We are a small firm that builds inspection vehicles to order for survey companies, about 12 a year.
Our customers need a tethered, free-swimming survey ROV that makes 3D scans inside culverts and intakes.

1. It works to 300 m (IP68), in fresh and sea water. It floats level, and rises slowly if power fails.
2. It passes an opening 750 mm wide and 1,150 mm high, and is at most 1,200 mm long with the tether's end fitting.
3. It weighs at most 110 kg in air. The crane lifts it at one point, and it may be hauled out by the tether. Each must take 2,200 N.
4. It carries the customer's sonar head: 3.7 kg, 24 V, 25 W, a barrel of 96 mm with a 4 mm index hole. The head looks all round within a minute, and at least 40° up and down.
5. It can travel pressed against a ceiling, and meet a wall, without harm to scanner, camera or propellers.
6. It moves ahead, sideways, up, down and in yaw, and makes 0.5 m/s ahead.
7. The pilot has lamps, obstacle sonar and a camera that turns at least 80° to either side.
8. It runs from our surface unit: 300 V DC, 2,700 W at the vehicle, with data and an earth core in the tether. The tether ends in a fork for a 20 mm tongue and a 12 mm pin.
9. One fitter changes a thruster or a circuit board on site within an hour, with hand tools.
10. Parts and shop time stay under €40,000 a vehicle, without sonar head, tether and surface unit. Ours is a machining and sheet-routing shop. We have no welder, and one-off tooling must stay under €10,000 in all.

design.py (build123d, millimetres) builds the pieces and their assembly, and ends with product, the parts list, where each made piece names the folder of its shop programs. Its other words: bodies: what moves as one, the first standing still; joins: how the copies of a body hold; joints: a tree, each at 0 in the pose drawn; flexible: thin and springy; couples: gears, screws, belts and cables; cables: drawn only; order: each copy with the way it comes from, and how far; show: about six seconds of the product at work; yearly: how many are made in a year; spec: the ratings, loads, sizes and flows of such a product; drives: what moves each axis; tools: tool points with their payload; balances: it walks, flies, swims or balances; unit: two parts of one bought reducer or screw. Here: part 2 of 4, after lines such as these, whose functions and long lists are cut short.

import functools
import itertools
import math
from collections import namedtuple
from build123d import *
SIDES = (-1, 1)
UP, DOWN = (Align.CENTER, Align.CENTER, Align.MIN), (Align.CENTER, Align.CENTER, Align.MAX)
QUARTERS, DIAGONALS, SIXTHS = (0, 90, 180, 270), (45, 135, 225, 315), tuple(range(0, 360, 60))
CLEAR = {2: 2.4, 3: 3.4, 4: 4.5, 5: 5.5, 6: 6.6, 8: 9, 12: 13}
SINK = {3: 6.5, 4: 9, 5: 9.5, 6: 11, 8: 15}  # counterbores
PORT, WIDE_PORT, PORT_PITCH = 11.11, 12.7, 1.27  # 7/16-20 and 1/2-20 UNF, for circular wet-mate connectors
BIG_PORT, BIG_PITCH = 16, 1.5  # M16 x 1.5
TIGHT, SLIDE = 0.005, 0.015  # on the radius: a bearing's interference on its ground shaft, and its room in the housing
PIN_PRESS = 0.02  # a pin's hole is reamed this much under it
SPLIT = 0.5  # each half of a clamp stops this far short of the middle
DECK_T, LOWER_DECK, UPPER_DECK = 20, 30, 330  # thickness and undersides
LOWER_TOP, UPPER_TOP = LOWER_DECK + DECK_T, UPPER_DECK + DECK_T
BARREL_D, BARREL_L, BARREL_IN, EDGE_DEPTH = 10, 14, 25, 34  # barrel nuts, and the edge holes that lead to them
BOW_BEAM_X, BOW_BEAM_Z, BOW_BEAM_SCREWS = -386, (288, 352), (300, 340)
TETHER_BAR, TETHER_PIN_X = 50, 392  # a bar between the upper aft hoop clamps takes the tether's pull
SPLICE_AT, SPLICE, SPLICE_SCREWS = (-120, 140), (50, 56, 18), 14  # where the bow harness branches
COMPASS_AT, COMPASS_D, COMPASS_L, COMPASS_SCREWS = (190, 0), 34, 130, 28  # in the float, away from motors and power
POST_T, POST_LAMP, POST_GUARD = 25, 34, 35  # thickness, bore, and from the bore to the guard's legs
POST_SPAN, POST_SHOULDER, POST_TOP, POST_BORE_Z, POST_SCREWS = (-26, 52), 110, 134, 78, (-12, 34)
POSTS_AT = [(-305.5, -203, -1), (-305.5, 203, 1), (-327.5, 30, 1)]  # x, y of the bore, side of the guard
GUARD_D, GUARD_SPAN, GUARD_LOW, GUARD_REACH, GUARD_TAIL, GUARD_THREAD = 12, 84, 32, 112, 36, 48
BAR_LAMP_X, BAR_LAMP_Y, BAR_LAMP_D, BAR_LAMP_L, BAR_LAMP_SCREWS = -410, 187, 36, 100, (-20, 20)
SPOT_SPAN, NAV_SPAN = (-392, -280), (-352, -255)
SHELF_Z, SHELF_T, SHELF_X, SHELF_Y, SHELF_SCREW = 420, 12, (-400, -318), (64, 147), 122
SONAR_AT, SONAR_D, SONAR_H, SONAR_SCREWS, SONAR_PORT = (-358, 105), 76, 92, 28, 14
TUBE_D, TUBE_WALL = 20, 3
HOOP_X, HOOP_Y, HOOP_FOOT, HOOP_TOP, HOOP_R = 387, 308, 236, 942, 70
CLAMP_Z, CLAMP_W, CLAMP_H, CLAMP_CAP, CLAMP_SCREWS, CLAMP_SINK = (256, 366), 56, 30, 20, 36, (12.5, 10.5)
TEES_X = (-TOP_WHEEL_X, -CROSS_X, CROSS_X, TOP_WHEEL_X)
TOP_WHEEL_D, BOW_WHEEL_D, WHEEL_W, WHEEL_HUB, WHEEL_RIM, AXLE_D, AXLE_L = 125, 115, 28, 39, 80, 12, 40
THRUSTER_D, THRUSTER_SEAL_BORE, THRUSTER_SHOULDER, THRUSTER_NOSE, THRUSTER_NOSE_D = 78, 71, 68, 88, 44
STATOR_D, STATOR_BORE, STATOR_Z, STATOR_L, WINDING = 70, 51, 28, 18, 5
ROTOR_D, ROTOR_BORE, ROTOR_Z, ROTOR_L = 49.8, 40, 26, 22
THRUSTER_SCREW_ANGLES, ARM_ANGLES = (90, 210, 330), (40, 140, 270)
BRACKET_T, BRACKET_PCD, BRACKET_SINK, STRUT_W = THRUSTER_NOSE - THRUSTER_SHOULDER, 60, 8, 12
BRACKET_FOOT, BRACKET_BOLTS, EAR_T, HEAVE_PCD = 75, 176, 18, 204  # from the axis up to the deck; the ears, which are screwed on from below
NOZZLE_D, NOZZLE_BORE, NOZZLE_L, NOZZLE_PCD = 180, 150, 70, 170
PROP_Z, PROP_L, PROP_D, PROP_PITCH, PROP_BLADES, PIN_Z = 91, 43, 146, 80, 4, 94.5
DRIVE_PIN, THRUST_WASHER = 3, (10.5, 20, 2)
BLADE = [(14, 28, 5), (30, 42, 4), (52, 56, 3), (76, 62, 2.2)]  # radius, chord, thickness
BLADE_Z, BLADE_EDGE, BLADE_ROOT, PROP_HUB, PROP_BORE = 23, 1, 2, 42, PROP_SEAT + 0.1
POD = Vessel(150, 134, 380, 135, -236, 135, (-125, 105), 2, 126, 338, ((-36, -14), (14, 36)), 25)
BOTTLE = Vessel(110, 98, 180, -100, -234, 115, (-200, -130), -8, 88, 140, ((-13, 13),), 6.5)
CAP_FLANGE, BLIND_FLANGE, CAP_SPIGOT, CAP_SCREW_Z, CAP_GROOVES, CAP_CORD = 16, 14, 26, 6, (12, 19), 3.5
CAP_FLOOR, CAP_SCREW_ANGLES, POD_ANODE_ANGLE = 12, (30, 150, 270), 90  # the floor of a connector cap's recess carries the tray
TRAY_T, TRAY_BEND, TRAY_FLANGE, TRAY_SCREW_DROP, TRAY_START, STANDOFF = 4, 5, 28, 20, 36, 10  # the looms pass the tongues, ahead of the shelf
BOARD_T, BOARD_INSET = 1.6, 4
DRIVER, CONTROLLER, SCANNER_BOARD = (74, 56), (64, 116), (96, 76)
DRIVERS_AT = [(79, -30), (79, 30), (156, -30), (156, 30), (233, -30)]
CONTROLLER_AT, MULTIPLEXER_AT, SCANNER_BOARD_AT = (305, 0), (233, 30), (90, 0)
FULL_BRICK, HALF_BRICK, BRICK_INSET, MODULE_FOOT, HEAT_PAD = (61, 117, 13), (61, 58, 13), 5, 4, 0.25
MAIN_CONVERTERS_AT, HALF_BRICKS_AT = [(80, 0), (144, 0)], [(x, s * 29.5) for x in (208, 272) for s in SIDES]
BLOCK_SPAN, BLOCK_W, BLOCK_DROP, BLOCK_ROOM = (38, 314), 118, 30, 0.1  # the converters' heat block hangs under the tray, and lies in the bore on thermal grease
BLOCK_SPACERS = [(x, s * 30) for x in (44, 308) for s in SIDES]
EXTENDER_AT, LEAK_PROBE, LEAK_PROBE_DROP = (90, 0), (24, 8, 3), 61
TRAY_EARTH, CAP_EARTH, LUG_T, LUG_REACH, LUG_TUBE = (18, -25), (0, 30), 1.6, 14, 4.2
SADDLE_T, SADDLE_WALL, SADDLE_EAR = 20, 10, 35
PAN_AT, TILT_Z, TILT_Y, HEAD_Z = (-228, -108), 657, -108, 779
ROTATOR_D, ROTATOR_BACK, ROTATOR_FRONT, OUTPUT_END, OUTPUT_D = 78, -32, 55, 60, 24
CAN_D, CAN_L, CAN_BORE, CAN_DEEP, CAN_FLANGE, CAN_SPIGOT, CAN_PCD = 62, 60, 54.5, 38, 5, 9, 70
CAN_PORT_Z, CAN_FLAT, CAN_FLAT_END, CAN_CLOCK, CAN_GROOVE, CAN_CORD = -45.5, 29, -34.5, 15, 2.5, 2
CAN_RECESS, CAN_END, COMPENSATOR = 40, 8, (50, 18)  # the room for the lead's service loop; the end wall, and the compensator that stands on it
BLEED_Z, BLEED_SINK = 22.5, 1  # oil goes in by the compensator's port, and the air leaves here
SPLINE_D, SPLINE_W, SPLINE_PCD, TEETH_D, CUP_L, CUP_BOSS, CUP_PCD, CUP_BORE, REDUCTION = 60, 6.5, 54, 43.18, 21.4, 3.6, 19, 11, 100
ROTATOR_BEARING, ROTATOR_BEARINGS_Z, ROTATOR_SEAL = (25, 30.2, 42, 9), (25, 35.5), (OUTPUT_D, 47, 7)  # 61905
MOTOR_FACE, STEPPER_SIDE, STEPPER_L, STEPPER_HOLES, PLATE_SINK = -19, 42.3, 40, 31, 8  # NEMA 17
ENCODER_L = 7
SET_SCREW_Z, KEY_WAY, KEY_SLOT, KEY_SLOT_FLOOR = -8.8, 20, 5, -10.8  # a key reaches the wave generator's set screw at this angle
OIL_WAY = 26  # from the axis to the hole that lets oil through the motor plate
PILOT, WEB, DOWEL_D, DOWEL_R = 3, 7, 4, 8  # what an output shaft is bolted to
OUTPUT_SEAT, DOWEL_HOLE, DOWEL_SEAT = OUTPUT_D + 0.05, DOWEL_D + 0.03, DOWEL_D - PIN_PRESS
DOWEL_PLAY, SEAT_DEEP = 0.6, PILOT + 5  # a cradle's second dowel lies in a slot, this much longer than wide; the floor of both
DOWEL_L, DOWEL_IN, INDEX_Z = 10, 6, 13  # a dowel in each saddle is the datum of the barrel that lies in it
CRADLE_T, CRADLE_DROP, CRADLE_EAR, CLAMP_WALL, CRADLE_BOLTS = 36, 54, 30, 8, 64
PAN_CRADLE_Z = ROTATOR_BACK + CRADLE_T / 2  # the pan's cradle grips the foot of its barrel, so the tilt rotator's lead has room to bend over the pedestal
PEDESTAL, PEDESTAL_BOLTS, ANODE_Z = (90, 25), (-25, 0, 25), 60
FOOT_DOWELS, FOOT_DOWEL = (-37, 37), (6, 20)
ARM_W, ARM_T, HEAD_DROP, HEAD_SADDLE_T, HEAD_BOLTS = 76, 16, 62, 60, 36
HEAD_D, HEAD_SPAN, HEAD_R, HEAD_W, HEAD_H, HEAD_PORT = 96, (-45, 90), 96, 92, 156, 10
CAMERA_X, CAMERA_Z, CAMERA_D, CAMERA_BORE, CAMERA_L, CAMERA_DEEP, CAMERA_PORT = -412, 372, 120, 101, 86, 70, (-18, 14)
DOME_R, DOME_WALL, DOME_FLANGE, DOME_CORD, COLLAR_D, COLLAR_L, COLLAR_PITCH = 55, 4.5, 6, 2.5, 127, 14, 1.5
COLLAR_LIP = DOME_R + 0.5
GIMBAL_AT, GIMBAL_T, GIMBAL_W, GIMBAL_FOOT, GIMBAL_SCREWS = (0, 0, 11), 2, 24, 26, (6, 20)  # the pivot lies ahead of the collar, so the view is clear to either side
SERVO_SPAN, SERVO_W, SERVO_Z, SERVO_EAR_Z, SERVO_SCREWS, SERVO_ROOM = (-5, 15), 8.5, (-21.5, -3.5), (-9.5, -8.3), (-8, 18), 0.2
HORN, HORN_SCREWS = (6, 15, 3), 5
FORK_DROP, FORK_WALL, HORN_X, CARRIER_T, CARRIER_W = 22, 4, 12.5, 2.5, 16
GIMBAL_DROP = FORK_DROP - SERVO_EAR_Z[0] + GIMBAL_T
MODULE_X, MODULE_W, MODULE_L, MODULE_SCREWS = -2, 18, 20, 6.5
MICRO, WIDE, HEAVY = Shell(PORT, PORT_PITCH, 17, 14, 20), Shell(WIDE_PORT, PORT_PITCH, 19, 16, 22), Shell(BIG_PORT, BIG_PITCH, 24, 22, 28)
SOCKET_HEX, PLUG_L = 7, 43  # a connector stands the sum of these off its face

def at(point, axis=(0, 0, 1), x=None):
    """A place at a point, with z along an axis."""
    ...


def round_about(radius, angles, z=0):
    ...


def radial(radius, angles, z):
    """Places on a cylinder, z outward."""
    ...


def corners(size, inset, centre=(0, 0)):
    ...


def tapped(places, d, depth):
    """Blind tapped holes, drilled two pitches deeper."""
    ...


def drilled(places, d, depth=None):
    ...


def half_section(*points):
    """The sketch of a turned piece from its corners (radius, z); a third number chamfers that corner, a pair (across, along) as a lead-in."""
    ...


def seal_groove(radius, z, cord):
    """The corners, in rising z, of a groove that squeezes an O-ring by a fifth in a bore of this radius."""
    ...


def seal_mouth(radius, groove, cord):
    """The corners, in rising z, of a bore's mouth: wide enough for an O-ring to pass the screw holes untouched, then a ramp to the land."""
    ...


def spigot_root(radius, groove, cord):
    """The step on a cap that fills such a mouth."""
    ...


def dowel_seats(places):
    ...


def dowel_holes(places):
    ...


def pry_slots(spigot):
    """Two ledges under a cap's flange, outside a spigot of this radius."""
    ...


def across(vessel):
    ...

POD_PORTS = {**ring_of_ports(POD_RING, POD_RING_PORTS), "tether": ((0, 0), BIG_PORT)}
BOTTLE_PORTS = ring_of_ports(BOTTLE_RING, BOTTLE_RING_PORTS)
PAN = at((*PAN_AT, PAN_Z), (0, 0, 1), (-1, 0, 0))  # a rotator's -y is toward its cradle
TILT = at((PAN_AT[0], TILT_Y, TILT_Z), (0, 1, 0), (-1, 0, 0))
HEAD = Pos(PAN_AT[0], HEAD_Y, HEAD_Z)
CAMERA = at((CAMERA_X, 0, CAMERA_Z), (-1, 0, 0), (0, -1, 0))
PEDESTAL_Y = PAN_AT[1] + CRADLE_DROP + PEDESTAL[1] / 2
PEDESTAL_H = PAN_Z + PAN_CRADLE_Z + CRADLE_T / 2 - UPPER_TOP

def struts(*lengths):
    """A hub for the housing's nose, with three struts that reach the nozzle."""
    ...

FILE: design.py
def bracket(outline):
    with BuildPart() as plate:
        extrude(outline, BRACKET_T)
        Hole(THRUSTER_NOSE_D / 2)
        drilled(round_about(BRACKET_PCD / 2, THRUSTER_SCREW_ANGLES), CLEAR[5])
        drilled(round_about(BRACKET_PCD / 2, THRUSTER_SCREW_ANGLES, BRACKET_T), SINK[5], BRACKET_SINK)
        drilled(round_about(NOZZLE_PCD / 2, ARM_ANGLES), CLEAR[4])
    return plate.part


def make_thruster_bracket():
    """Its two upper struts run on into ears, which lie under the deck beside the nozzle."""
    bolt, low, strut = BRACKET_BOLTS / 2, BRACKET_FOOT - EAR_T, 110
    with BuildSketch() as face:
        add(struts(strut, strut, NOZZLE_PCD / 2))
        for s in SIDES:
            Polygon(*[(s * (bolt - 18), low), (s * (bolt + 10), low), (s * (bolt + 10), BRACKET_FOOT), (s * (bolt - 6), BRACKET_FOOT)][::s], align=None)
        split(bisect_by=Plane.XZ.offset(-BRACKET_FOOT))
        fillet([v for v in face.vertices() if abs(v.Y - low) < 0.01 and abs(v.X) < bolt], 7)
    with BuildPart() as hanger:
        add(bracket(face.sketch))
        drilled([at((s * bolt, BRACKET_FOOT, BRACKET_T / 2), (0, 1, 0)) for s in SIDES], CLEAR[8], EAR_T + 1)
    return hanger.part


def make_heave_bracket():
    """It lies flat under the deck, on the ends of its three struts."""
    bolts = round_about(HEAVE_PCD / 2, ARM_ANGLES)
    with BuildSketch() as face:
        add(struts(*[HEAVE_PCD / 2] * 3))
        with Locations(*bolts):
            Circle(9)
        fillet([v for v in face.edges().filter_by(GeomType.LINE).vertices() if math.hypot(v.X, v.Y) > NOZZLE_PCD / 2], 7)
    with BuildPart() as hanger:
        add(bracket(face.sketch))
        drilled(bolts, CLEAR[8])
    return hanger.part


def make_nozzle():
    r, bore = NOZZLE_D / 2, NOZZLE_BORE / 2
    with BuildPart() as nozzle:
        with BuildSketch(Plane.XZ):
            with BuildLine():
                Polyline((bore + 5, 0), (r - 1, 0), (r, 1), (r, 22), (bore + 5, NOZZLE_L), (bore + 2, NOZZLE_L), (bore, 42), (bore, 15))
                TangentArc((bore, 15), (bore + 5, 0), tangent=(0, -1))
            make_face()
        revolve(axis=Axis.Z)
        tapped(round_about(NOZZLE_PCD / 2, ARM_ANGLES), 4, 12)
    return nozzle.part


def blade_section(radius, chord):
    """The plane of a blade's section, and the ends of its pressure face in that plane."""
    angle = math.atan2(PROP_PITCH, 2 * math.pi * radius)
    return Plane((radius, 0, BLADE_Z), x_dir=(0, 1, 0), z_dir=(1, 0, 0)), [Vector(math.cos(angle), math.sin(angle)) * s * chord / 2 for s in SIDES]


@functools.cache
def propeller_casting():
    """Kaplan blades of ogival section: a flat pressure face, and an arched back that thins to both edges."""
    edge = Vector(0, -BLADE_EDGE)
    with BuildPart() as blade:
        for radius, chord, thickness in BLADE:
            plane, (a, b) = blade_section(radius, chord)
            with BuildSketch(plane):
                with BuildLine():
                    Polyline(a + edge, a, b, b + edge)
                    ThreePointArc(b + edge, b.normalized().rotate(Axis.Z, -90) * thickness, a + edge)
                make_face()
        loft()
        Cylinder(PROP_D / 2, 4 * PROP_L, mode=Mode.INTERSECT)
    with BuildPart() as pin_slot:
        Box(26, DRIVE_PIN + 0.2, 2 * (PIN_Z - PROP_Z) + DRIVE_PIN + 0.4)
        fillet(pin_slot.edges(), 0.8)
    with BuildPart() as propeller:
        revolve(half_section((0, 0), (PROP_HUB / 2, 0, 1), (PROP_HUB / 2, PROP_L, (6, 8)), (0, PROP_L)), Axis.Z)
        with PolarLocations(0, PROP_BLADES):
            add(blade.part)
        fillet(propeller.edges(Select.NEW).filter_by(lambda edge: edge.geom_type != GeomType.LINE or edge.length < 2 * BLADE_EDGE), BLADE_ROOT)
        add(pin_slot.part, mode=Mode.SUBTRACT)
    return propeller.part


def make_right_propeller():
    with BuildPart() as propeller:
        add(propeller_casting())
        Hole(PROP_BORE / 2)
    return propeller.part


def make_left_propeller():
    with BuildPart() as propeller:
        add(mirror(make_right_propeller(), Plane.XZ, mode=Mode.PRIVATE))
    return propeller.part


# ---------------------------------------------------------------- pressure vessels

def seal_land(vessel):
    return vessel.bore / 2 + 1


def vessel_tube(vessel):
    r, bore, land, length, deep = vessel.od / 2, vessel.bore / 2, seal_land(vessel), vessel.length, CAP_SPIGOT + 2
    mouth = seal_mouth(land, CAP_GROOVES[0], CAP_CORD)
    with BuildPart() as tube:
        revolve(half_section(*mouth[::-1], (r, 0, 0.5), (r, length, 0.5), *((x, length - z, *chamfer_size) for x, z, *chamfer_size in mouth),
                             (land, length - deep), (bore, length - deep - 2), (bore, deep + 2), (land, deep)), Axis.Z)
        for z in (CAP_SCREW_Z, length - CAP_SCREW_Z):
            drilled(radial(r, CAP_SCREW_ANGLES, z), CLEAR[5], 10)
    return tube.part


def cap_root(vessel):
    return spigot_root(seal_land(vessel), CAP_GROOVES[0], CAP_CORD)


def vessel_cap(vessel, flange, edge, floor=None):
    """The flange seats on the tube's end at z = 0; two O-rings lie inboard of the retaining screws."""
    land, root = seal_land(vessel), cap_root(vessel)
    inside = [(land - 8, CAP_SPIGOT, 0.5), (land - 8, floor), (0, floor)] if floor else [(0, CAP_SPIGOT)]
    with BuildPart() as cap:
        revolve(half_section((0, -flange), (vessel.od / 2, -flange, edge), (vessel.od / 2, 0, 0.5), *root,
                             *(corner for z in CAP_GROOVES for corner in seal_groove(land, z, CAP_CORD)), (land - 0.025, CAP_SPIGOT, 1), *inside), Axis.Z)
        tapped(radial(root[0][0], CAP_SCREW_ANGLES, CAP_SCREW_Z), 5, 10.5)
        pry_slots(root[0][0])
    return cap.part


def blind_cap(vessel):
    return vessel_cap(vessel, BLIND_FLANGE, 7)


def connector_cap(vessel, ports):
    """It carries the tray, so that boards, looms and sockets come out as one."""
    with BuildPart() as cap:
        add(vessel_cap(vessel, CAP_FLANGE, 2, CAP_FLOOR))
        for place, d in ports.values():
            drilled([place], d)
        tapped([(s * vessel.tray_screws, vessel.shelf - TRAY_SCREW_DROP, CAP_FLOOR) for s in SIDES], 5, 10)
    return cap.part


def make_pod_tube():
    with BuildPart() as tube:
        add(vessel_tube(POD))
        drilled(radial(POD.od / 2, [POD_ANODE_ANGLE], CAP_SCREW_Z), CLEAR[6], 10)
    return tube.part


def make_pod_blind_cap():
    with BuildPart() as cap:
        add(blind_cap(POD))
        tapped(radial(cap_root(POD)[0][0], [POD_ANODE_ANGLE], CAP_SCREW_Z), 6, 11)
    return cap.part


def make_pod_connector_cap():
    with BuildPart() as cap:
        add(connector_cap(POD, POD_PORTS))
        tapped([(*CAP_EARTH, CAP_FLOOR)], 4, 8)
    return cap.part


def make_bottle_tube():
    return vessel_tube(BOTTLE)


def make_bottle_blind_cap():
    return blind_cap(BOTTLE)


def make_bottle_connector_cap():
    with BuildPart() as cap:
        add(connector_cap(BOTTLE, BOTTLE_PORTS))
        tapped([(0, 0, -CAP_FLANGE)], 6, 12)  # for an anode
    return cap.part


def module_holes(size, centre=(0, 0)):
    """Where a module's screws go: four in a full brick, else two."""
    return corners(size, BRICK_INSET, centre) if size == FULL_BRICK else [(centre[0], centre[1] + s * (size[1] / 2 - BRICK_INSET)) for s in SIDES]


POD_STANDOFFS = [p for size, centre in [*((DRIVER, c) for c in DRIVERS_AT), (CONTROLLER, CONTROLLER_AT)] for p in corners(size, BOARD_INSET, centre)]
FULL_BRICK_HOLES = [p for centre in MAIN_CONVERTERS_AT for p in module_holes(FULL_BRICK, centre)]
HALF_BRICK_HOLES = [p for centre in HALF_BRICKS_AT for p in module_holes(HALF_BRICK, centre)]
BOTTLE_STANDOFFS = corners(SCANNER_BOARD, BOARD_INSET, SCANNER_BOARD_AT)
BLOCK_R, BLOCK_AXIS = POD.bore / 2 - BLOCK_ROOM, BLOCK_DROP - POD.shelf - BLOCK_ROOM  # its curved face, and that face's axis over its top


def tray_outline(vessel, start):
    """The shelf, and its tongues from this x on."""
    w = vessel.tray_w / 2
    tongues = [p for low, high in vessel.tongues[::-1] for p in ((TRAY_START, high), (start, high), (start, low), (TRAY_START, low))]
    return [(TRAY_START, -w), (vessel.tray_l, -w), (vessel.tray_l, w), (TRAY_START, w), *tongues]


def tray(vessel, standoffs, module_at):
    """A shelf whose tongues are folded down at x = 0, and screwed to the connector cap."""
    bend = TRAY_BEND + TRAY_T
    with BuildPart() as shelf:
        with BuildSketch():
            Polygon(*tray_outline(vessel, bend + 1), align=None)
        extrude(amount=TRAY_T)
        with BuildSketch(mode=Mode.PRIVATE) as fold:
            Polygon((0, -TRAY_FLANGE), (TRAY_T, -TRAY_FLANGE), (TRAY_T, 0), (bend + 2, 0), (bend + 2, TRAY_T), (0, TRAY_T), align=None)
            fillet(fold.vertices().sort_by_distance((TRAY_T, 0))[0], TRAY_BEND)
            fillet(fold.vertices().sort_by_distance((0, TRAY_T))[0], bend)
        for low, high in vessel.tongues:
            extrude(Plane.XZ.offset(-high) * fold.sketch, high - low)
        drilled([at((0, s * vessel.tray_screws, -TRAY_SCREW_DROP), (1, 0, 0)) for s in SIDES], CLEAR[5], TRAY_T + 1)
        drilled(standoffs, 4.2)
        drilled(module_holes(HALF_BRICK, module_at), 3)  # M3
    return shelf.part


def make_pod_tray():
    with BuildPart() as shelf:
        add(tray(POD, POD_STANDOFFS, MULTIPLEXER_AT))
        drilled(BLOCK_SPACERS, CLEAR[4])
        drilled([TRAY_EARTH], 4)  # M4
    return shelf.part


def make_heat_block():
    """The converters stand on its top; the tray's tongues give, so that its weight lays its curved face on the pod's bore."""
    start, end = BLOCK_SPAN
    with BuildPart() as block:
        with BuildSketch(Plane.YZ.offset(start)):
            with Locations((0, BLOCK_AXIS)):
                Circle(BLOCK_R)
            Rectangle(BLOCK_W, POD.bore, align=(Align.CENTER, Align.MAX), mode=Mode.INTERSECT)
        extrude(amount=end - start)
        tapped(FULL_BRICK_HOLES + HALF_BRICK_HOLES, 3, 7)
        tapped(BLOCK_SPACERS, 4, 13)
    return block.part


def make_bottle_tray():
    return tray(BOTTLE, BOTTLE_STANDOFFS, EXTENDER_AT)


def bare_board(size):
    with BuildPart() as board:
        Box(*size, BOARD_T, align=UP)
        drilled(corners(size, BOARD_INSET), 3.2)
    return board.part


def make_driver_board():
    return bare_board(DRIVER)


def make_controller_board():
    return bare_board(CONTROLLER)


def make_scanner_board():
    return bare_board(SCANNER_BOARD)


# ---------------------------------------------------------------- saddles and clamps: the bore is the z axis, y is up

def clamp_screw(diameter, wall):
    """From the bore's axis to a clamp's screws."""
    return diameter / 2 + wall + (1 if wall == SADDLE_WALL else 0)


def saddle(diameter, wall, drop, thickness, corner, thread):
    screw = clamp_screw(diameter, wall)
    half = screw + 7
    with BuildPart() as block:
        with BuildSketch():
            Polygon((-half, -SPLIT), (-half, corner - drop), (corner - half, -drop), (half - corner, -drop), (half, corner - drop), (half, -SPLIT), align=None)
            Circle(diameter / 2, mode=Mode.SUBTRACT)
        extrude(amount=thickness / 2, both=True)
        tapped([at((s * screw, -SPLIT, 0), (0, 1, 0)) for s in SIDES], 6, thread)
    return block.part


def arch(diameter, wall, ear, thickness):
    screw = clamp_screw(diameter, wall)
    with BuildPart() as cap:
        with BuildSketch() as face:
            Circle(diameter / 2 + wall)
            Rectangle(2 * (screw + 7), 2 * ear)
            fillet([v for v in face.vertices() if abs(v.X) < screw and abs(v.Y) > 1], 7)
            Circle(diameter / 2, mode=Mode.SUBTRACT)
            split(bisect_by=Plane.XZ.offset(-SPLIT), keep=Keep.BOTTOM)
        extrude(amount=thickness / 2, both=True)
        drilled([at((s * screw, 0, 0), (0, 1, 0)) for s in SIDES], CLEAR[6])
    return cap.part


def vessel_saddle(vessel):
    drop = vessel.z - LOWER_TOP
    with BuildPart() as block:
        add(saddle(vessel.od, SADDLE_WALL, drop, SADDLE_T, 14, 17))
        tapped([at((s * vessel.od / 2.5, -drop, 0), (0, -1, 0)) for s in SIDES], 6, 17)
    return block.part


def make_pod_saddle():
    return vessel_saddle(POD)


def make_pod_clamp():
    return arch(POD.od, SADDLE_WALL, SADDLE_EAR, SADDLE_T)


def make_bottle_saddle():
    return vessel_saddle(BOTTLE)


def make_bottle_clamp():
    return arch(BOTTLE.od, SADDLE_WALL, SADDLE_EAR, SADDLE_T)


# ---------------------------------------------------------------- scanner

CAN_PORT = Rot(0, 0, CAN_CLOCK) * at((0, -CAN_FLAT, CAN_PORT_Z), (0, -1, 0))
CAN_OIL_PORT = at((0, 0, -CAN_L), (0, 0, -1))
BLEED = at((0, ROTATOR_D / 2 - BLEED_SINK, BLEED_Z), (0, 1, 0))
INDEX = at((0, -ROTATOR_D / 2, INDEX_Z), (0, 1, 0))
OUTPUT_TRACK = ROTATOR_BEARINGS_Z[1] + ROTATOR_BEARING[3] + 3.2  # where the seal's track begins
HEAD_INDEX = at((0, -HEAD_D / 2, 0), (0, 1, 0))
ARM_TOP = HEAD_Z - HEAD_DROP - TILT_Z
ARM_DOWELS = [at((s * DOWEL_R, ARM_TOP, ARM_T / 2), (0, 1, 0)) for s in SIDES]
CRADLE_DOWELS = [at((s * DOWEL_R, -PEDESTAL[1] / 2, PEDESTAL_H - CRADLE_T / 2), (0, -1, 0)) for s in SIDES]


def make_rotator_housing():
    r, land, seat, race, lip = ROTATOR_D / 2, CAN_D / 2, SPLINE_D / 2 + 0.01, ROTATOR_BEARING[2] / 2 + SLIDE, ROTATOR_SEAL[1] / 2
    inner, outer = ROTATOR_BEARINGS_Z
    rib, seal = inner + ROTATOR_BEARING[3], ROTATOR_FRONT - ROTATOR_SEAL[2]
    with BuildPart() as housing:
        revolve(half_section(
            (land, ROTATOR_BACK, (0.5, 1.5)), (r, ROTATOR_BACK, 0.5), (r, ROTATOR_FRONT, 3), (lip, ROTATOR_FRONT, (0.3, 0.8)), (lip, seal), (race, seal, 0.5),
            (race, outer), (race - 2, outer), (race - 2, rib), (race, rib), (race, inner, 0.5), (23, inner), (23, 0), (seat, 0),
            (seat, MOTOR_FACE + 2), (land, MOTOR_FACE)), Axis.Z)
        tapped(round_about(SPLINE_PCD / 2, QUARTERS), 3, 7)
        tapped(round_about(CAN_PCD / 2, DIAGONALS, ROTATOR_BACK), 3, 8)
        dowel_holes([INDEX, Pos(0, 0, PAN_CRADLE_Z) * INDEX])  # for the tilt's cradle, and for the pan's
        drilled([BLEED], 4, 16)  # M4
        drilled([BLEED * Pos(0, 0, BLEED_SINK)], SINK[4], BLEED_SINK)
    return housing.part


def make_motor_can():
    r, bore = CAN_D / 2, CAN_BORE / 2
    with BuildPart() as can:
        revolve(half_section(
            (0, -CAN_L), (r, -CAN_L, 2), (r, -CAN_FLANGE), (ROTATOR_D / 2, -CAN_FLANGE, 0.5), (ROTATOR_D / 2, 0, 0.3), (r - 0.025, 0), *seal_groove(r, CAN_GROOVE, CAN_CORD),
            (r - 0.025, CAN_SPIGOT, 0.6), (bore, CAN_SPIGOT, 0.5), (bore, -CAN_DEEP),
            (CAN_RECESS / 2, -CAN_DEEP), (CAN_RECESS / 2, CAN_END - CAN_L), (0, CAN_END - CAN_L)), Axis.Z)
        with Locations(Rot(0, 0, CAN_CLOCK) * Pos(0, -CAN_FLAT, CAN_FLAT_END)):  # the flat for the connector
            Box(CAN_D, 10, CAN_L, align=(Align.CENTER, Align.MAX, Align.MAX), mode=Mode.SUBTRACT)
        drilled([CAN_PORT], PORT, CAN_FLAT / 2)
        drilled([CAN_OIL_PORT], BIG_PORT, CAN_END + 1)
        drilled(round_about(CAN_PCD / 2, DIAGONALS), CLEAR[3], CAN_FLANGE + 1)
    return can.part


def make_motor_plate():
    r, pilot, face = SPLINE_D / 2, 11.01, -SPLINE_W
    with BuildPart() as plate:
        revolve(half_section((pilot, MOTOR_FACE, 0.3), (r, MOTOR_FACE, 0.5), (r, face, 0.5), (22.5, face), (22.5, face - 0.8), (pilot, face - 0.8)), Axis.Z)
        screws = [(x, y, face) for x, y in corners((STEPPER_HOLES, STEPPER_HOLES), 0)]
        drilled(screws + round_about(SPLINE_PCD / 2, QUARTERS) + round_about(OIL_WAY, [KEY_WAY]), CLEAR[3])
        drilled(screws, SINK[3], PLATE_SINK)
        with Locations(Rot(0, 0, KEY_WAY) * Pos(0, 0, KEY_SLOT_FLOOR)):
            Box(SPLINE_D, KEY_SLOT, 10, align=(Align.MIN, Align.CENTER, Align.MIN), mode=Mode.SUBTRACT)
    return plate.part


def make_output_shaft():
    """The bearings pass clear over the seal's track."""
    r, inner, clip = ROTATOR_BEARING[0] / 2 + TIGHT, ROTATOR_BEARINGS_Z[0], ROTATOR_BEARINGS_Z[1] + ROTATOR_BEARING[3]
    pilot, flange = CUP_BORE / 2 - 0.015, ROTATOR_BEARING[1] / 2 - 0.1
    with BuildPart() as shaft:
        revolve(half_section(
            (0, CUP_L - 3), (pilot, CUP_L - 3, 0.5), (pilot, CUP_L), (flange, CUP_L, 0.3), (flange, inner), (r, inner),
            (r, clip), (11.95, clip), (11.95, clip + 1.3), (r, clip + 1.3), (r, OUTPUT_TRACK - 0.5),  # groove to DIN 471
            (OUTPUT_D / 2, OUTPUT_TRACK), (OUTPUT_D / 2, OUTPUT_END, (0.4, 1.2)), (0, OUTPUT_END)), Axis.Z)
        tapped(round_about(CUP_PCD / 2, SIXTHS, CUP_L), 3, 7.5)
        tapped([(0, 0, OUTPUT_END)], 8, 15)
        dowel_seats(round_about(DOWEL_R, (0, 180), OUTPUT_END))
    return shaft.part


def output_seat(face):
    """What an output shaft is bolted into: a pilot, two dowel holes, and a sunk M8. The z of the place points into the piece."""
    drilled([face], OUTPUT_SEAT, PILOT)
    drilled([face * Pos(s * DOWEL_R, 0, 0) for s in SIDES], DOWEL_HOLE, SEAT_DEEP)
    drilled([face], CLEAR[8], 20)
    drilled([face * Pos(0, 0, PILOT + WEB + 10)], SINK[8], 10)


def dowel_slot():
    """The floor of a cradle's slot. It points at the round hole, so the dowels go in at any distance that the jig gives them, and still clock it."""
    with BuildSketch(Plane((DOWEL_R, SEAT_DEEP - CRADLE_DROP, 0), x_dir=(1, 0, 0), z_dir=(0, -1, 0))) as slot:
        SlotCenterToCenter(DOWEL_PLAY, DOWEL_HOLE)
    return slot.sketch


def make_rotator_cradle():
    """Holds a rotator; it is bolted on the pedestal, or on the pan output."""
    with BuildPart() as cradle:
        add(saddle(ROTATOR_D, CLAMP_WALL, CRADLE_DROP, CRADLE_T, 14, 12))
        output_seat(at((0, -CRADLE_DROP, 0), (0, 1, 0), (1, 0, 0)))
        extrude(dowel_slot(), SEAT_DEEP, mode=Mode.SUBTRACT)
        tapped([at((s * CRADLE_BOLTS / 2, -CRADLE_DROP, 0), (0, -1, 0)) for s in SIDES], 6, 12)
        dowel_seats([INDEX])
    return cradle.part


def make_rotator_clamp():
    return arch(ROTATOR_D, CLAMP_WALL, CRADLE_EAR, CRADLE_T)


def make_pedestal():
    with BuildPart() as pedestal:
        Box(*PEDESTAL, PEDESTAL_H, align=UP)
        tapped([(x, 0, 0) for x in PEDESTAL_BOLTS], 8, 17)
        drilled([at((s * CRADLE_BOLTS / 2, 0, PEDESTAL_H - CRADLE_T / 2), (0, 1, 0)) for s in SIDES], CLEAR[6])
        tapped([at((-PEDESTAL[0] / 2, 0, ANODE_Z), (-1, 0, 0))], 6, 16)  # for an anode
        dowel_seats(CRADLE_DOWELS)
        drilled([(x, 0, 0) for x in FOOT_DOWELS], FOOT_DOWEL[0] - PIN_PRESS, FOOT_DOWEL[1] / 2 + 0.5)
    return pedestal.part


def make_head_arm():
    with BuildPart() as arm:
        with BuildSketch():
            Circle(ARM_W / 2)
            Rectangle(ARM_W, ARM_TOP, align=(Align.CENTER, Align.MIN))
        extrude(amount=ARM_T)
        output_seat(Pos(0, 0, 0))
        tapped([at((s * HEAD_BOLTS / 2, ARM_TOP, ARM_T / 2), (0, 1, 0)) for s in SIDES], 6, 15)
        dowel_seats(ARM_DOWELS)
    return arm.part


def make_head_saddle():
    bolts = [at((0, -HEAD_DROP, s * HEAD_BOLTS / 2), (0, 1, 0)) for s in SIDES]
    with BuildPart() as block:
        add(saddle(HEAD_D, CLAMP_WALL, HEAD_DROP, HEAD_SADDLE_T, 36, 12))
        drilled(bolts, CLEAR[6], 20)
        drilled([bolt * Pos(0, 0, WEB + 10) for bolt in bolts], SINK[6], 10)
        dowel_seats([HEAD_INDEX])
        dowel_holes([at((0, -HEAD_DROP, s * DOWEL_R), (0, 1, 0)) for s in SIDES])
    return block.part


def make_head_clamp():
    return arch(HEAD_D, CLAMP_WALL, CRADLE_EAR, CRADLE_T)


# ---------------------------------------------------------------- dome camera

DOME_SPIGOT, DOME_STEP = DOME_R + 1, 0.8 * DOME_CORD
GIMBAL_BASE = GIMBAL_AT[1] - GIMBAL_DROP
CAMERA_INDEX = at((0, -CAMERA_D / 2, CAMERA_X - BOW_BEAM_X), (0, 1, 0))
GIMBAL_HOLES = [(s * GIMBAL_SCREWS[0], GIMBAL_BASE + GIMBAL_SCREWS[1]) for s in SIDES]


def make_camera_housing():
    r, bore = CAMERA_D / 2, CAMERA_BORE / 2
    with BuildPart() as housing:
        revolve(half_section(
            (0, -CAMERA_L), (r, -CAMERA_L, 4), (r, -COLLAR_L - 3.2), (r - 1.2, -COLLAR_L - 3.2), (r - 1.2, -COLLAR_L), (r, -COLLAR_L), (r, -DOME_STEP, 0.8),
            (DOME_SPIGOT, -DOME_STEP), (DOME_SPIGOT, 0), (bore, 0, 0.3), (bore, -CAMERA_DEEP), (0, -CAMERA_DEEP)), Axis.Z)  # M120 x 1.5 for the collar
        drilled([CAMERA_PORT], PORT)
        tapped([(x, y, -CAMERA_DEEP) for x, y in GIMBAL_HOLES], 3, 7)
        dowel_holes([CAMERA_INDEX])
    return housing.part


def make_dome_collar():
    r, lip, top = CAMERA_D / 2, COLLAR_LIP, DOME_FLANGE + 4
    with BuildPart() as collar:
        revolve(half_section((r, -COLLAR_L, 0.5), (COLLAR_D / 2, -COLLAR_L, 0.5), (COLLAR_D / 2, top, 3), (lip, top, 0.5), (lip, DOME_FLANGE), (r, DOME_FLANGE)), Axis.Z)
    return collar.part


SERVO_WINDOW = (SERVO_SPAN[1] - SERVO_SPAN[0] + 2 * SERVO_ROOM, SERVO_W + 2 * SERVO_ROOM)
SERVO_MIDDLE = sum(SERVO_SPAN) / 2


def make_gimbal_bracket():
    """The pan servo stands in its shelf, on the z axis; the foot stands up at -x."""
    reach, tip = CAMERA_DEEP + GIMBAL_AT[2], 5 - SERVO_SCREWS[0]
    with BuildPart() as shelf:
        with BuildSketch(Plane.XZ) as face:
            Polygon((-reach, 0), (tip, 0), (tip, GIMBAL_T), (GIMBAL_T - reach, GIMBAL_T), (GIMBAL_T - reach, GIMBAL_FOOT), (-reach, GIMBAL_FOOT), align=None)
            fillet(face.vertices().sort_by_distance((GIMBAL_T - reach, GIMBAL_T))[0], GIMBAL_T)
            fillet(face.vertices().sort_by_distance((-reach, 0))[0], 2 * GIMBAL_T)
        extrude(amount=GIMBAL_W / 2, both=True)
        with Locations((-SERVO_MIDDLE, 0)):
            Box(*SERVO_WINDOW, GIMBAL_T, align=UP, mode=Mode.SUBTRACT)
        drilled([(-x, 0) for x in SERVO_SCREWS], 2)  # M2
        drilled([at((-reach, s * GIMBAL_SCREWS[0], GIMBAL_SCREWS[1]), (1, 0, 0)) for s in SIDES], CLEAR[3], GIMBAL_T + 1)
    return shelf.part


FORK_X = HORN_X - SERVO_EAR_Z[1]  # the face that takes the tilt servo's ears


def make_gimbal_fork():
    """Its base is screwed on the pan servo's horn; the tilt servo lies in a slot of its wall."""
    floor, wall, end, top = CARRIER_T - FORK_DROP, FORK_X - FORK_WALL, -HORN_SCREWS - 4, SERVO_WINDOW[1] / 2
    with BuildPart() as fork:
        with BuildSketch(Plane.XY.offset(-SERVO_MIDDLE)) as face:
            Polygon((end, -FORK_DROP), (FORK_X, -FORK_DROP), (FORK_X, top), (wall, top), (wall, floor), (end, floor), align=None)
            fillet(face.vertices().sort_by_distance((wall, floor))[0], 5.5)
        extrude(amount=SERVO_SCREWS[1] - SERVO_MIDDLE + 4, both=True)
        with Locations((FORK_X, 0, -SERVO_MIDDLE)):
            Box(3 * FORK_WALL, *SERVO_WINDOW[::-1], mode=Mode.SUBTRACT)
        drilled([at((s * HORN_SCREWS, -FORK_DROP, 0), (0, 1, 0)) for s in SIDES], CLEAR[2], CARRIER_T + 1)
        drilled([at((FORK_X, 0, -z), (1, 0, 0)) for z in SERVO_SCREWS], 2, FORK_WALL + 1)  # M2
    return fork.part


def make_camera_carrier():
    """An angle: its side is screwed on the tilt servo's horn, and the camera on its back. The view is to +y."""
    side, back, end = HORN_X - CARRIER_T, -MODULE_L / 2, MODULE_X - MODULE_W / 2 - 1
    with BuildPart() as carrier:
        with BuildSketch() as face:
            Polygon((end, back - CARRIER_T), (HORN_X, back - CARRIER_T), (HORN_X, 5), (side, 5), (side, back), (end, back), align=None)
            fillet(face.vertices().sort_by_distance((side, back))[0], 3)
        extrude(amount=CARRIER_W / 2, both=True)
        drilled([at((HORN_X, 0, s * HORN_SCREWS), (1, 0, 0)) for s in SIDES], CLEAR[2], CARRIER_T + 1)
        drilled([at((MODULE_X + s * MODULE_SCREWS, back, 0), (0, 1, 0)) for s in SIDES], CLEAR[2], CARRIER_T + 1)
    return carrier.part


# ---------------------------------------------------------------- standard parts

CAP_HEAD = {2: (3.8, 1.5), 3: (5.5, 2.5), 4: (7, 3), 5: (8.5, 4), 6: (10, 5), 8: (13, 6), 12: (18, 10)}  # ISO 4762: head, key
BUTTON_HEAD = {3: (5.7, 2), 4: (7.6, 2.5), 5: (9.5, 3), 6: (10.5, 4), 8: (14, 5)}  # ISO 7380
LOCK_NUT = {5: (8, 4.7, 6.2), 6: (10, 5.2, 7), 8: (13, 6.8, 9.2), 12: (18, 10.8, 14.4)}  # ISO 7040: flats, hexagon, height
WASHER_T = 1.6
LARGE_WASHER = {6: (6.4, 18, 1.6), 8: (8.4, 24, 2)}  # ISO 7093, for screws that bear on polypropylene


def key_socket(flats, top, depth):
    with BuildSketch(Plane.XY.offset(top)) as hexagon:
        RegularPolygon(flats / 2, 6, major_radius=False)
    extrude(hexagon.sketch, -depth, mode=Mode.SUBTRACT)


def cap_screw(d, length):
    head, key = CAP_HEAD[d]
    with BuildPart() as screw:
        revolve(half_section((0, -length), (d / 2, -length, 0.1 * d), (d / 2, 0), (head / 2, 0), (head / 2, d, 0.08 * d), (0, d)), Axis.Z)
        key_socket(key, d, 0.55 * d)
    return screw.part


def button_screw(d, length):
    head, key = BUTTON_HEAD[d]
    with BuildPart() as screw:
        revolve(half_section((0, -length), (d / 2, -length, 0.1 * d), (d / 2, 0), (head / 2, 0), (head / 2, 0.1 * d), (0.38 * head, 0.38 * d), (0.24 * head, 0.55 * d), (0, 0.55 * d)), Axis.Z)
        key_socket(key, 0.55 * d, 0.35 * d)
    return screw.part


def set_screw(d, length):
    with BuildPart() as screw:
        revolve(half_section((0, -length), (d / 2, -length, 0.12 * d), (d / 2, 0), (0, 0)), Axis.Z)
        key_socket(d / 2, 0, 0.4 * length)
    return screw.part


def nut(d, thin=False):
    flats, hexagon, height = LOCK_NUT[d]
    with BuildPart() as body:
        with BuildSketch():
            RegularPolygon(flats / 2, 6, major_radius=False)
        extrude(amount=d / 2 if thin else hexagon)
        if not thin:
            Cylinder(0.46 * flats, height, align=UP)
        Hole(d / 2)
    return body.part


def ring(bore, outside, height):
    """A washer, a standoff or an insert."""
    with BuildPart() as body:
        Cylinder(outside / 2, height, align=UP)
        Hole(bore / 2)
    return body.part


def race(bore, outside, width):
    with BuildPart() as body:
        revolve(half_section((bore / 2, 0, 0.3), (outside / 2, 0, 0.3), (outside / 2, width, 0.3), (bore / 2, width, 0.3)), Axis.Z)
    return body.part


def ball_track(bearing, room, mode):  # the row of balls is drawn as one ring
    with Locations((0, 0, bearing[3] / 2)):
        Torus(bearing[1] / 2 + 0.15 * bearing[3], bearing[3] / 4 + room, mode=mode)


def inner_ring(bearing):
    with BuildPart() as inner:
        add(race(bearing[0], bearing[1], bearing[3]))
        ball_track(bearing, 0.1, Mode.SUBTRACT)
    return inner.part


def outer_ring(bearing):
    with BuildPart() as outer:
        add(race(bearing[1] + 0.2, bearing[2], bearing[3]))
        ball_track(bearing, 0, Mode.ADD)
    return outer.part

def dowel(d, length):
    with BuildPart() as pin:
        revolve(half_section((0, 0), (d / 2, 0, 0.3), (d / 2, length, 0.3), (0, length)), Axis.Z)
    return pin.part


def o_ring(bore, cord):
    with BuildPart() as body:
        Torus((bore + cord) / 2, cord / 2)
    return body.part


def lip_seal(d, outside, width):
    """The water side lies on z = 0, the sprung lip faces the oil."""
    r, room = d / 2, (outside - d) / 2
    case = [(0.93, 0), (1, 0.1), (1, 0.9), (0.93, 1), (0.76, 1), (0.72, 0.95), (0.72, 0.28)]
    lip = [(0.3, 0.28), (0.25, 0.42), (0.3, 0.56), (0.36, 0.8), (0.3, 0.95), (0.23, 0.95), (0, 0.72), (0.205, 0.28), (0.22, 0)]
    with BuildPart() as seal:
        revolve(half_section(*[(r + a * room, b * width) for a, b in case], *[(r + a * width, b * width) for a, b in lip]), Axis.Z)
    return seal.part


def make_barrel_nut():
    with BuildPart() as barrel:
        Cylinder(BARREL_D / 2, BARREL_L)
        drilled([at((0, 0, 0), (1, 0, 0))], 6)
        with Locations((0, 0, BARREL_L / 2)):
            Box(BARREL_D, 1.2, 3, mode=Mode.SUBTRACT)
    return barrel.part


EYE_SHANK = 20


def make_eye_bolt():
    with BuildPart() as bolt:
        revolve(half_section((0, -EYE_SHANK), (6, -EYE_SHANK, 1), (6, 0), (15, 0), (15, 4.5), (3.4, 10), (0, 10)), Axis.Z)
        with Locations(Location((0, 0, 26), (90, 0, 0))):
            Torus(21, 6)
    return bolt.part


def make_tube_plug():
    """Its thin ribs stand 0.3 over the tube's bore, and fold back as it is knocked in."""
    bore, deep = TUBE_D / 2 - TUBE_WALL, 11
    ribs = [corner for k in range(4, 0, -1) for z in [-deep * k / 4.6] for corner in ((bore - 1.2, z), (bore + 0.3, z), (bore + 0.3, z + 0.9), (bore - 1.2, z + 0.9))]
    with BuildPart() as plug:
        revolve(half_section((0, 0), (bore - 2.4, 0), (bore - 2.4, -deep), (bore - 1.2, -deep), *ribs, (bore - 1.2, 0), (TUBE_D / 2, 0), (TUBE_D / 2, 3, 0.8), (0, 3)), Axis.Z)
    return plug.part


def make_earth_lug():
    """The wire leaves along +x."""
    with BuildPart() as lug:
        Cylinder(4, LUG_T, align=UP)
        with Locations((LUG_REACH / 4 + 0.5, 0, 0)):
            Box(LUG_REACH / 2 + 1, LUG_TUBE, LUG_T, align=UP)
        with Locations(at((LUG_REACH, 0, LUG_TUBE / 2), (1, 0, 0))):
            Cylinder(LUG_TUBE / 2, LUG_REACH / 2, align=DOWN)
            Hole(1.3, LUG_REACH / 2 - 1.5)
        Hole(2.15)
    return lug.part


def make_circlip():
    with BuildPart() as clip:
        with BuildSketch():
            with Locations((0, 0.6)):
                Circle(14.35)
            with Locations((0, -13.5)):
                Rectangle(12, 4.4)
            Circle(11.95, mode=Mode.SUBTRACT)
            Rectangle(4.2, 20, align=(Align.CENTER, Align.MAX), mode=Mode.SUBTRACT)
        extrude(amount=1.2)
    return clip.part


def make_wheel_axle():
    with BuildPart() as screw:
        revolve(half_section((0, -16), (5, -16, 0.8), (5, -3), (4, -3), (4, 0), (AXLE_D / 2 - 0.02, 0), (AXLE_D / 2 - 0.02, AXLE_L), (9, AXLE_L), (9, AXLE_L + 8, 0.8), (0, AXLE_L + 8)), Axis.Z)
        key_socket(6, AXLE_L + 8, 5)
    return screw.part


def make_wheel_centre():
    with BuildPart() as centre:
        Cylinder(WHEEL_RIM / 2, WHEEL_W - 2)
        Cylinder(WHEEL_RIM / 2 - 4, WHEEL_W, mode=Mode.SUBTRACT)
        Cylinder(WHEEL_RIM / 2 - 2, 4)
        with PolarLocations(WHEEL_RIM / 4 + 5, 6):
            Box(WHEEL_RIM / 2 - 14, 3, WHEEL_W * 0.6)
        Cylinder(14, WHEEL_HUB)
        Hole(AXLE_D / 2 + 0.1)
    return centre.part


def wheel_tread(diameter):
    with BuildPart() as tread:
        Cylinder(diameter / 2, WHEEL_W)
        fillet(tread.edges().filter_by(GeomType.CIRCLE), 8)
        Hole(WHEEL_RIM / 2)
    return tread.part


# ---------------------------------------------------------------- bought units

STATOR_PLUG, STATOR_PLUG_R = (16, 6, 6), 30


def make_stator():
    with BuildPart() as stator:
        r, bore = STATOR_D / 2, STATOR_BORE / 2
        revolve(half_section((bore, 0), (bore + 1.3, 0), (bore + 1.3, -WINDING, 1.5), (r - 2, -WINDING, 1.5), (r - 2, 0), (r, 0), (r, STATOR_L), (r - 2, STATOR_L),
                             (r - 2, STATOR_L + WINDING, 1.5), (bore + 1.3, STATOR_L + WINDING, 1.5), (bore + 1.3, STATOR_L), (bore, STATOR_L)), Axis.Z)
        with Locations((0, 0, STATOR_L / 2)):
            with PolarLocations(bore, 18):
                Box(2.4, 1.2, STATOR_L, mode=Mode.SUBTRACT)  # slot mouths
        with Locations((0, 0, -WINDING), (0, 0, STATOR_L + WINDING)):
            with PolarLocations(r - 5, 18):
                Box(9, 1, 1.5 * WINDING, mode=Mode.SUBTRACT)  # between the coils
        with Locations((0, -STATOR_PLUG_R, -WINDING)):
            Box(*STATOR_PLUG, align=DOWN)  # Hall sensors, and the socket for its lead
    return stator.part


def make_rotor():
    with BuildPart() as rotor:
        Cylinder(ROTOR_D / 2, ROTOR_L, align=UP)
        with PolarLocations(ROTOR_D / 2, 20):
            Box(5, 0.5, ROTOR_L, align=UP, mode=Mode.SUBTRACT)  # between the magnets
        Hole(ROTOR_BORE / 2)
    return rotor.part


def make_circular_spline():
    with BuildPart() as spline:
        revolve(half_section((0.501 * TEETH_D, -SPLINE_W), (SPLINE_D / 2, -SPLINE_W, 0.6), (SPLINE_D / 2, 0, 0.6), (0.501 * TEETH_D, 0)), Axis.Z)
        with PolarLocations(SPLINE_PCD / 2, 12):
            Hole(1.75)
    return spline.part


def make_flexspline():
    r, boss = 0.4965 * TEETH_D, 13.6
    with BuildPart() as cup:
        revolve(half_section((CUP_BORE / 2, CUP_L), (boss, CUP_L), (boss, CUP_L - 0.3), (r - 0.25, CUP_L - 0.3, 1.8), (r - 0.25, 0.5), (r, 0), (r, -SPLINE_W), (r - 0.8, -SPLINE_W),
                             (r - 0.8, CUP_L - 0.8, 1.5), (boss, CUP_L - 0.8), (boss, CUP_L - CUP_BOSS), (CUP_BORE / 2, CUP_L - CUP_BOSS)), Axis.Z)
        drilled(round_about(CUP_PCD / 2, SIXTHS), 3.5)
    return cup.part


def make_wave_generator():
    with BuildPart() as plug:
        revolve(half_section((2.5, 0), (0.475 * TEETH_D, 0), (0.475 * TEETH_D, 0.3 - SPLINE_W), (9.4, 0.3 - SPLINE_W), (9.4, -11.1), (2.5, -11.1)), Axis.Z)
        with Locations((0, 0, -SPLINE_W / 2)):  # the thin bearing's balls, between its races
            add(revolve(half_section((16.5, -SPLINE_W), (18.9, -SPLINE_W), (18.9, 0), (16.5, 0)), Axis.Z, mode=Mode.PRIVATE), mode=Mode.SUBTRACT)
            with PolarLocations(17.7, 23):
                Sphere(1.5)
        drilled([at((9.4, 0, SET_SCREW_Z), (1, 0, 0))], 3, 9)
    return plug.part


def make_stepper():
    with BuildPart() as motor:
        Box(STEPPER_SIDE, STEPPER_SIDE, STEPPER_L, align=DOWN)
        chamfer(motor.edges().filter_by(Axis.Z), 4.5)
        Cylinder(11, 2, align=UP)
        Hole(2.6, 8)
        drilled(corners((STEPPER_HOLES, STEPPER_HOLES), 0), 3, 4.5)
    return motor.part


def make_stepper_encoder():
    with BuildPart() as encoder:
        with Locations((0, 0, -STEPPER_L)):
            Cylinder(18, ENCODER_L, align=DOWN)
    return encoder.part


def d_shaft(d, start, end, flat_from):
    """A motor's shaft, its flat toward +x."""
    with BuildPart() as shaft:
        revolve(half_section((0, start), (d / 2, start), (d / 2, end, 0.3), (0, end)), Axis.Z)
        with Locations((d / 2 - 0.5, 0, flat_from)):
            Box(d, d, end, align=(Align.MIN, Align.CENTER, Align.MIN), mode=Mode.SUBTRACT)
    return shaft.part


def make_camera_servo():
    low, top = SERVO_Z
    with BuildPart() as servo:
        with Locations((SERVO_MIDDLE, 0, low)):
            Box(SERVO_SPAN[1] - SERVO_SPAN[0], SERVO_W, top - low, align=UP)
        with Locations((SERVO_MIDDLE, 0, SERVO_EAR_Z[0])):
            Box(SERVO_SCREWS[1] - SERVO_SCREWS[0] + 5, SERVO_W, SERVO_EAR_Z[1] - SERVO_EAR_Z[0], align=UP)
        drilled([(x, 0) for x in SERVO_SCREWS], CLEAR[2])
        drilled([(0, 0, top)], 4.06, 4)
    return servo.part


def make_servo_horn():
    with BuildPart() as horn:
        with BuildSketch():
            SlotOverall(HORN[1], HORN[0], rotation=90)
        extrude(amount=-HORN[2])
        Cylinder(2, 3.9 - SERVO_Z[1], align=DOWN)
        drilled([(0, s * HORN_SCREWS) for s in SIDES], 2)
    return horn.part


def make_camera_module():
    with BuildPart() as module:
        Box(MODULE_W, MODULE_W, MODULE_L)
        Cylinder(7, 15, align=UP)
        drilled([(s * MODULE_SCREWS, 0, -MODULE_L / 2) for s in SIDES], 2, 3.5)
    return module.part


def make_dome():
    with BuildPart() as dome:
        Sphere(DOME_R)
        split(bisect_by=Plane.XY)
        Cylinder(CAMERA_D / 2 - 1, DOME_FLANGE, align=UP)
        Sphere(DOME_R - DOME_WALL, mode=Mode.SUBTRACT)
    return dome.part


STEM, SPOUT_L = 12, 14  # a connector's threaded stem, and the thread that takes its locking sleeve


def port_fitting(shell):
    with BuildPart() as fitting:
        Cylinder(shell.port / 2, STEM, align=DOWN)
        with BuildSketch():
            RegularPolygon(shell.flats / 2, 6, major_radius=False)
        extrude(amount=SOCKET_HEX)
    return fitting.part


def socket(shell):
    with BuildPart() as body:
        add(port_fitting(shell))
        Cylinder(shell.spout / 2, SOCKET_HEX + SPOUT_L, align=UP)
    return body.part


def plug(shell):
    spout, sleeve = shell.spout / 2, shell.sleeve / 2
    with BuildPart() as body:
        revolve(half_section((spout, 0), (sleeve, 0, 0.5), (sleeve, 27, 2.5), (sleeve - 3.5, 27), (sleeve - 5.5, PLUG_L), (0, PLUG_L), (0, SPOUT_L), (spout, SPOUT_L)), Axis.Z)
    return body.part


def make_thruster_compensator():
    with BuildPart() as compensator:
        add(port_fitting(MICRO))
        revolve(half_section((0, SOCKET_HEX), (12, SOCKET_HEX, 1), (12, 33, 2), (1.5, 33), (1.5, 30), (0, 30)), Axis.Z)
    return compensator.part


def make_rotator_compensator():
    r, height = COMPENSATOR[0] / 2, COMPENSATOR[1]
    with BuildPart() as compensator:
        revolve(half_section((0, -CAN_END), (BIG_PORT / 2, -CAN_END, 0.7), (BIG_PORT / 2, 0), (r, 0, 0.5), (r, height, 2), (0, height)), Axis.Z)
        key_socket(8, height, 4)
    return compensator.part


FORK_JAW, TERMINATION_L, WHIP_SPOUT = 8, 110, (24, -16, 23)  # the whip leaves the termination here, to port


def make_tether_termination():
    """The tether's strength member is potted in its cone; its fork is pinned on the tether bar, at the origin."""
    height, throat = DECK_T + 2 * FORK_JAW, HOOP_X + TETHER_BAR / 2 - TETHER_PIN_X + 1
    with BuildPart() as termination:
        with BuildSketch():
            with Locations((throat / 2, 0)):
                SlotCenterToCenter(throat, 30)
        extrude(amount=height / 2, both=True)
        with Locations(Rot(0, 90, 0)):
            add(revolve(half_section((0, throat), (14, throat), (14, TERMINATION_L / 2), (6, TERMINATION_L), (0, TERMINATION_L)), Axis.Z, mode=Mode.PRIVATE))
        with Locations(at(WHIP_SPOUT, (0, 1, 0))):
            Cylinder(7, 26, align=UP)
        Box(2 * throat, 40, DECK_T, mode=Mode.SUBTRACT)
        Hole(CLEAR[12] / 2)
    return termination.part


def make_compass():
    """Its flange lies under the deck; compass and gyros are at the top of its barrel, the pressure port is beside the connector."""
    with BuildPart() as compass:
        with BuildSketch():
            SlotCenterToCenter(2 * COMPASS_SCREWS, COMPASS_D + 6, rotation=90)
        extrude(amount=-EAR_T)
        revolve(half_section((0, 0), (COMPASS_D / 2, 0), (COMPASS_D / 2, COMPASS_L, 2), (0, COMPASS_L)), Axis.Z)
        drilled([(0, s * COMPASS_SCREWS) for s in SIDES], CLEAR[8])
        drilled([(0, 0, -EAR_T)], PORT, STEM + 1)
        drilled([(14, 0, -EAR_T)], 3, 4)
    return compass.part


def make_harness_splice():
    with BuildPart() as splice:
        Box(*SPLICE, align=UP)
        fillet(splice.edges().filter_by(Axis.Z), 4)
        drilled([(s * SPLICE_SCREWS, 0) for s in SIDES], 6, SPLICE[2] - 2)
    return splice.part


def strip(size):
    with BuildPart() as body:
        Box(*size, align=UP)
    return body.part


ANODE, SMALL_ANODE = (30, 12, 14), (20, 12, 10)  # across, high, stud


def anode(d, height, stud):
    with BuildPart() as button:
        revolve(half_section((0, -stud), (3, -stud, 0.6), (3, 0), (d / 2, 0), (d / 2, height, 3), (0, height)), Axis.Z)
    return button.part


def module(size):
    """A potted module with sunk screw holes."""
    with BuildPart() as block:
        Box(*size, align=UP)
        drilled(module_holes(size), CLEAR[3])
        drilled([(x, y, size[2]) for x, y in module_holes(size)], SINK[3], size[2] - MODULE_FOOT)
    return block.part


def make_heat_pad():
    with BuildPart() as pad:
        Box(*FULL_BRICK[:2], HEAT_PAD, align=UP)
        drilled(module_holes(FULL_BRICK), CLEAR[3])
    return pad.part


def make_sonar_head():
    """A barrel along x, with the transducer's curved face between two cheeks at its front."""
    front, back = HEAD_SPAN
    with BuildPart() as head:
        for radius, width in ((HEAD_R, HEAD_W), (HEAD_R - 5, HEAD_W - 20)):
            with BuildSketch(Plane.XZ):
                with Locations((front + 3, 0)):
                    Circle(radius)
                Polygon((front, -HEAD_D / 2), (front, HEAD_D / 2), (front - 20, HEAD_H / 2), (-200, HEAD_H / 2), (-200, -HEAD_H / 2), (front - 20, -HEAD_H / 2), align=None, mode=Mode.INTERSECT)
            if radius == HEAD_R:
                extrude(amount=width / 2, both=True)
                fillet(head.edges().filter_by(Axis.Y, reverse=True), 4)
                with Locations((front - 45, 0, 0)):
                    Box(HEAD_R, HEAD_W - 20, HEAD_H - 16, align=(Align.MAX, Align.CENTER, Align.CENTER), mode=Mode.SUBTRACT)
            else:
                extrude(amount=width / 2, both=True)
        with Locations(Rot(0, 90, 0)):
            add(revolve(half_section((0, front - 10), (HEAD_D / 2 - 8, front - 10), (HEAD_D / 2, front + 2), (HEAD_D / 2, back, 5), (0, back)), Axis.Z, mode=Mode.PRIVATE))
        drilled([at((back, 0, HEAD_PORT), (1, 0, 0))], PORT, STEM + 1)
        dowel_holes([(0, 0, -HEAD_D / 2)])  # the maker's index hole
    return head.part


def make_avoidance_sonar():
    with BuildPart() as sonar:
        revolve(half_section((0, 0), (SONAR_D / 2, 0, 1), (SONAR_D / 2, SONAR_H, 8), (0, SONAR_H)), Axis.Z)
        with Locations((-42, 0, SONAR_H - 26)):  # the transducer's boot
            add(revolve(half_section((0, 0), (30, 0, 5), (30, 42, 5), (0, 42)), Axis.Z, mode=Mode.PRIVATE))
        drilled([(0, s * SONAR_SCREWS) for s in SIDES], 5, 10)
        drilled([(SONAR_PORT, 0)], PORT, STEM + 1)
    return sonar.part


BAR_LAMP_DROP, BAR_LAMP_FOOT, BAR_LAMP_GLAND = CAMERA_Z - BOW_BEAM_Z[1], 5, 38


def make_bar_lamp():
    """It lies along y and shines toward -x; its foot and two lead glands are behind."""
    r, reach = BAR_LAMP_D / 2, BOW_BEAM_X - BAR_LAMP_X
    with BuildPart() as lamp:
        Cylinder(r, BAR_LAMP_L, rotation=(90, 0, 0))
        chamfer(lamp.edges().filter_by(GeomType.CIRCLE), 3)
        with Locations((2 - r, 0, 0)):
            Box(6, BAR_LAMP_L - 20, BAR_LAMP_D, align=(Align.MAX, Align.CENTER, Align.CENTER), mode=Mode.SUBTRACT)  # the window
        with Locations((0, 0, -BAR_LAMP_DROP)):
            Box(reach + 8, 56, BAR_LAMP_FOOT, align=(Align.MIN, Align.CENTER, Align.MIN))
        with Locations(*[at((0, s * BAR_LAMP_GLAND, 0), (1, 0, 0)) for s in SIDES]):
            Cylinder(5, r + 4, align=UP)
        drilled([(reach, u) for u in BAR_LAMP_SCREWS], CLEAR[5])
    return lamp.part


def barrel_unit(span):
    """A lamp or a camera in a plain barrel: the port for its connector at z = 0, its window at the far end."""
    length = span[1] - span[0]
    with BuildPart() as unit:
        revolve(half_section((0, STEM + 1), (PORT / 2, STEM + 1), (PORT / 2, 0), (POST_LAMP / 2, 0, 1), (POST_LAMP / 2, length, 1.5), (12, length), (12, length - 3), (0, length - 3)), Axis.Z)
    return unit.part


# ---------------------------------------------------------------- where each piece goes

def each(places, within):
    return [place * (inner if isinstance(inner, Location) else Pos(inner)) for place in places for inner in within]


def up(z):
    return Pos(0, 0, z)


def hanging(x, y, z):
    return at((x, y, z), (0, 0, -1))


def on_sides(points, y, way=1):
    """Places (x, z) on both side frames, y off the middle; z outward, or inward."""
    return [at((x, s * y, z), (0, s * way, 0), (1, 0, 0)) for s in SIDES for x, z in points]


def clamp_screws(diameter, wall, ear):
    return [at((s * clamp_screw(diameter, wall), ear, 0), (0, 1, 0)) for s in SIDES]


def far_cap(vessel):
    return across(vessel) * up(vessel.length) * Rot(0, 180, 0)


def cap_ports(vessel, ports):
    return {name: far_cap(vessel) * hanging(*place, -CAP_FLANGE) for name, (place, _) in ports.items()}


def tray_place(vessel):
    return far_cap(vessel) * at((0, vessel.shelf, CAP_FLOOR), (0, 1, 0), (0, 0, 1))


def on_tray(vessel, points, z):
    return each([tray_place(vessel)], [(x, y, z) for x, y in points])


def saddles(vessel):
    return [across(vessel) * up(y - vessel.y) for y in vessel.saddles]


ROTATORS = [PAN, TILT]
CRADLES = [PAN * up(PAN_CRADLE_Z), TILT]
INPUTS = each(ROTATORS, [Rot(0, 0, KEY_WAY)])
CANS = [PAN * up(ROTATOR_BACK) * Rot(0, 0, 90), TILT * up(ROTATOR_BACK)]
PEDESTAL_FOOT = Pos(PAN_AT[0], PEDESTAL_Y, UPPER_TOP)
HEAD_ARM = TILT * up(OUTPUT_END - PILOT)
HEAD_SADDLE = HEAD * at((0, 0, 0), (1, 0, 0), (0, 1, 0))
GIMBAL = CAMERA * Pos(GIMBAL_AT)
CARRIER = GIMBAL * at((0, 0, 0), (0, -1, 0), (1, 0, 0))
SERVOS = [GIMBAL * at((0, -FORK_DROP, 0), (0, 1, 0), (0, 0, -1)), GIMBAL * at((HORN_X, 0, 0), (-1, 0, 0), (0, 0, -1))]
BOW_BEAM = at((BOW_BEAM_X - DECK_T / 2, 0, 0), (1, 0, 0), (0, 1, 0))
TERMINATION = Pos(TETHER_PIN_X, 0, CLAMP_Z[1])
SONAR = Pos(*SONAR_AT, SHELF_Z + SHELF_T)
BAR_LAMPS = [Pos(BAR_LAMP_X, s * BAR_LAMP_Y, CAMERA_Z) for s in SIDES]
BARRELS = [at((span[1], y, LOWER_TOP + POST_BORE_Z), (-1, 0, 0)) for span, (_, y, _) in zip((SPOT_SPAN, SPOT_SPAN, NAV_SPAN), POSTS_AT)]
GUARDS = [Pos(x - POST_T / 2, y + side * POST_GUARD, LOWER_TOP + GUARD_LOW) for x, y, side in POSTS_AT[::2]]
TEES = [(x, s) for s in SIDES for x in TEES_X]
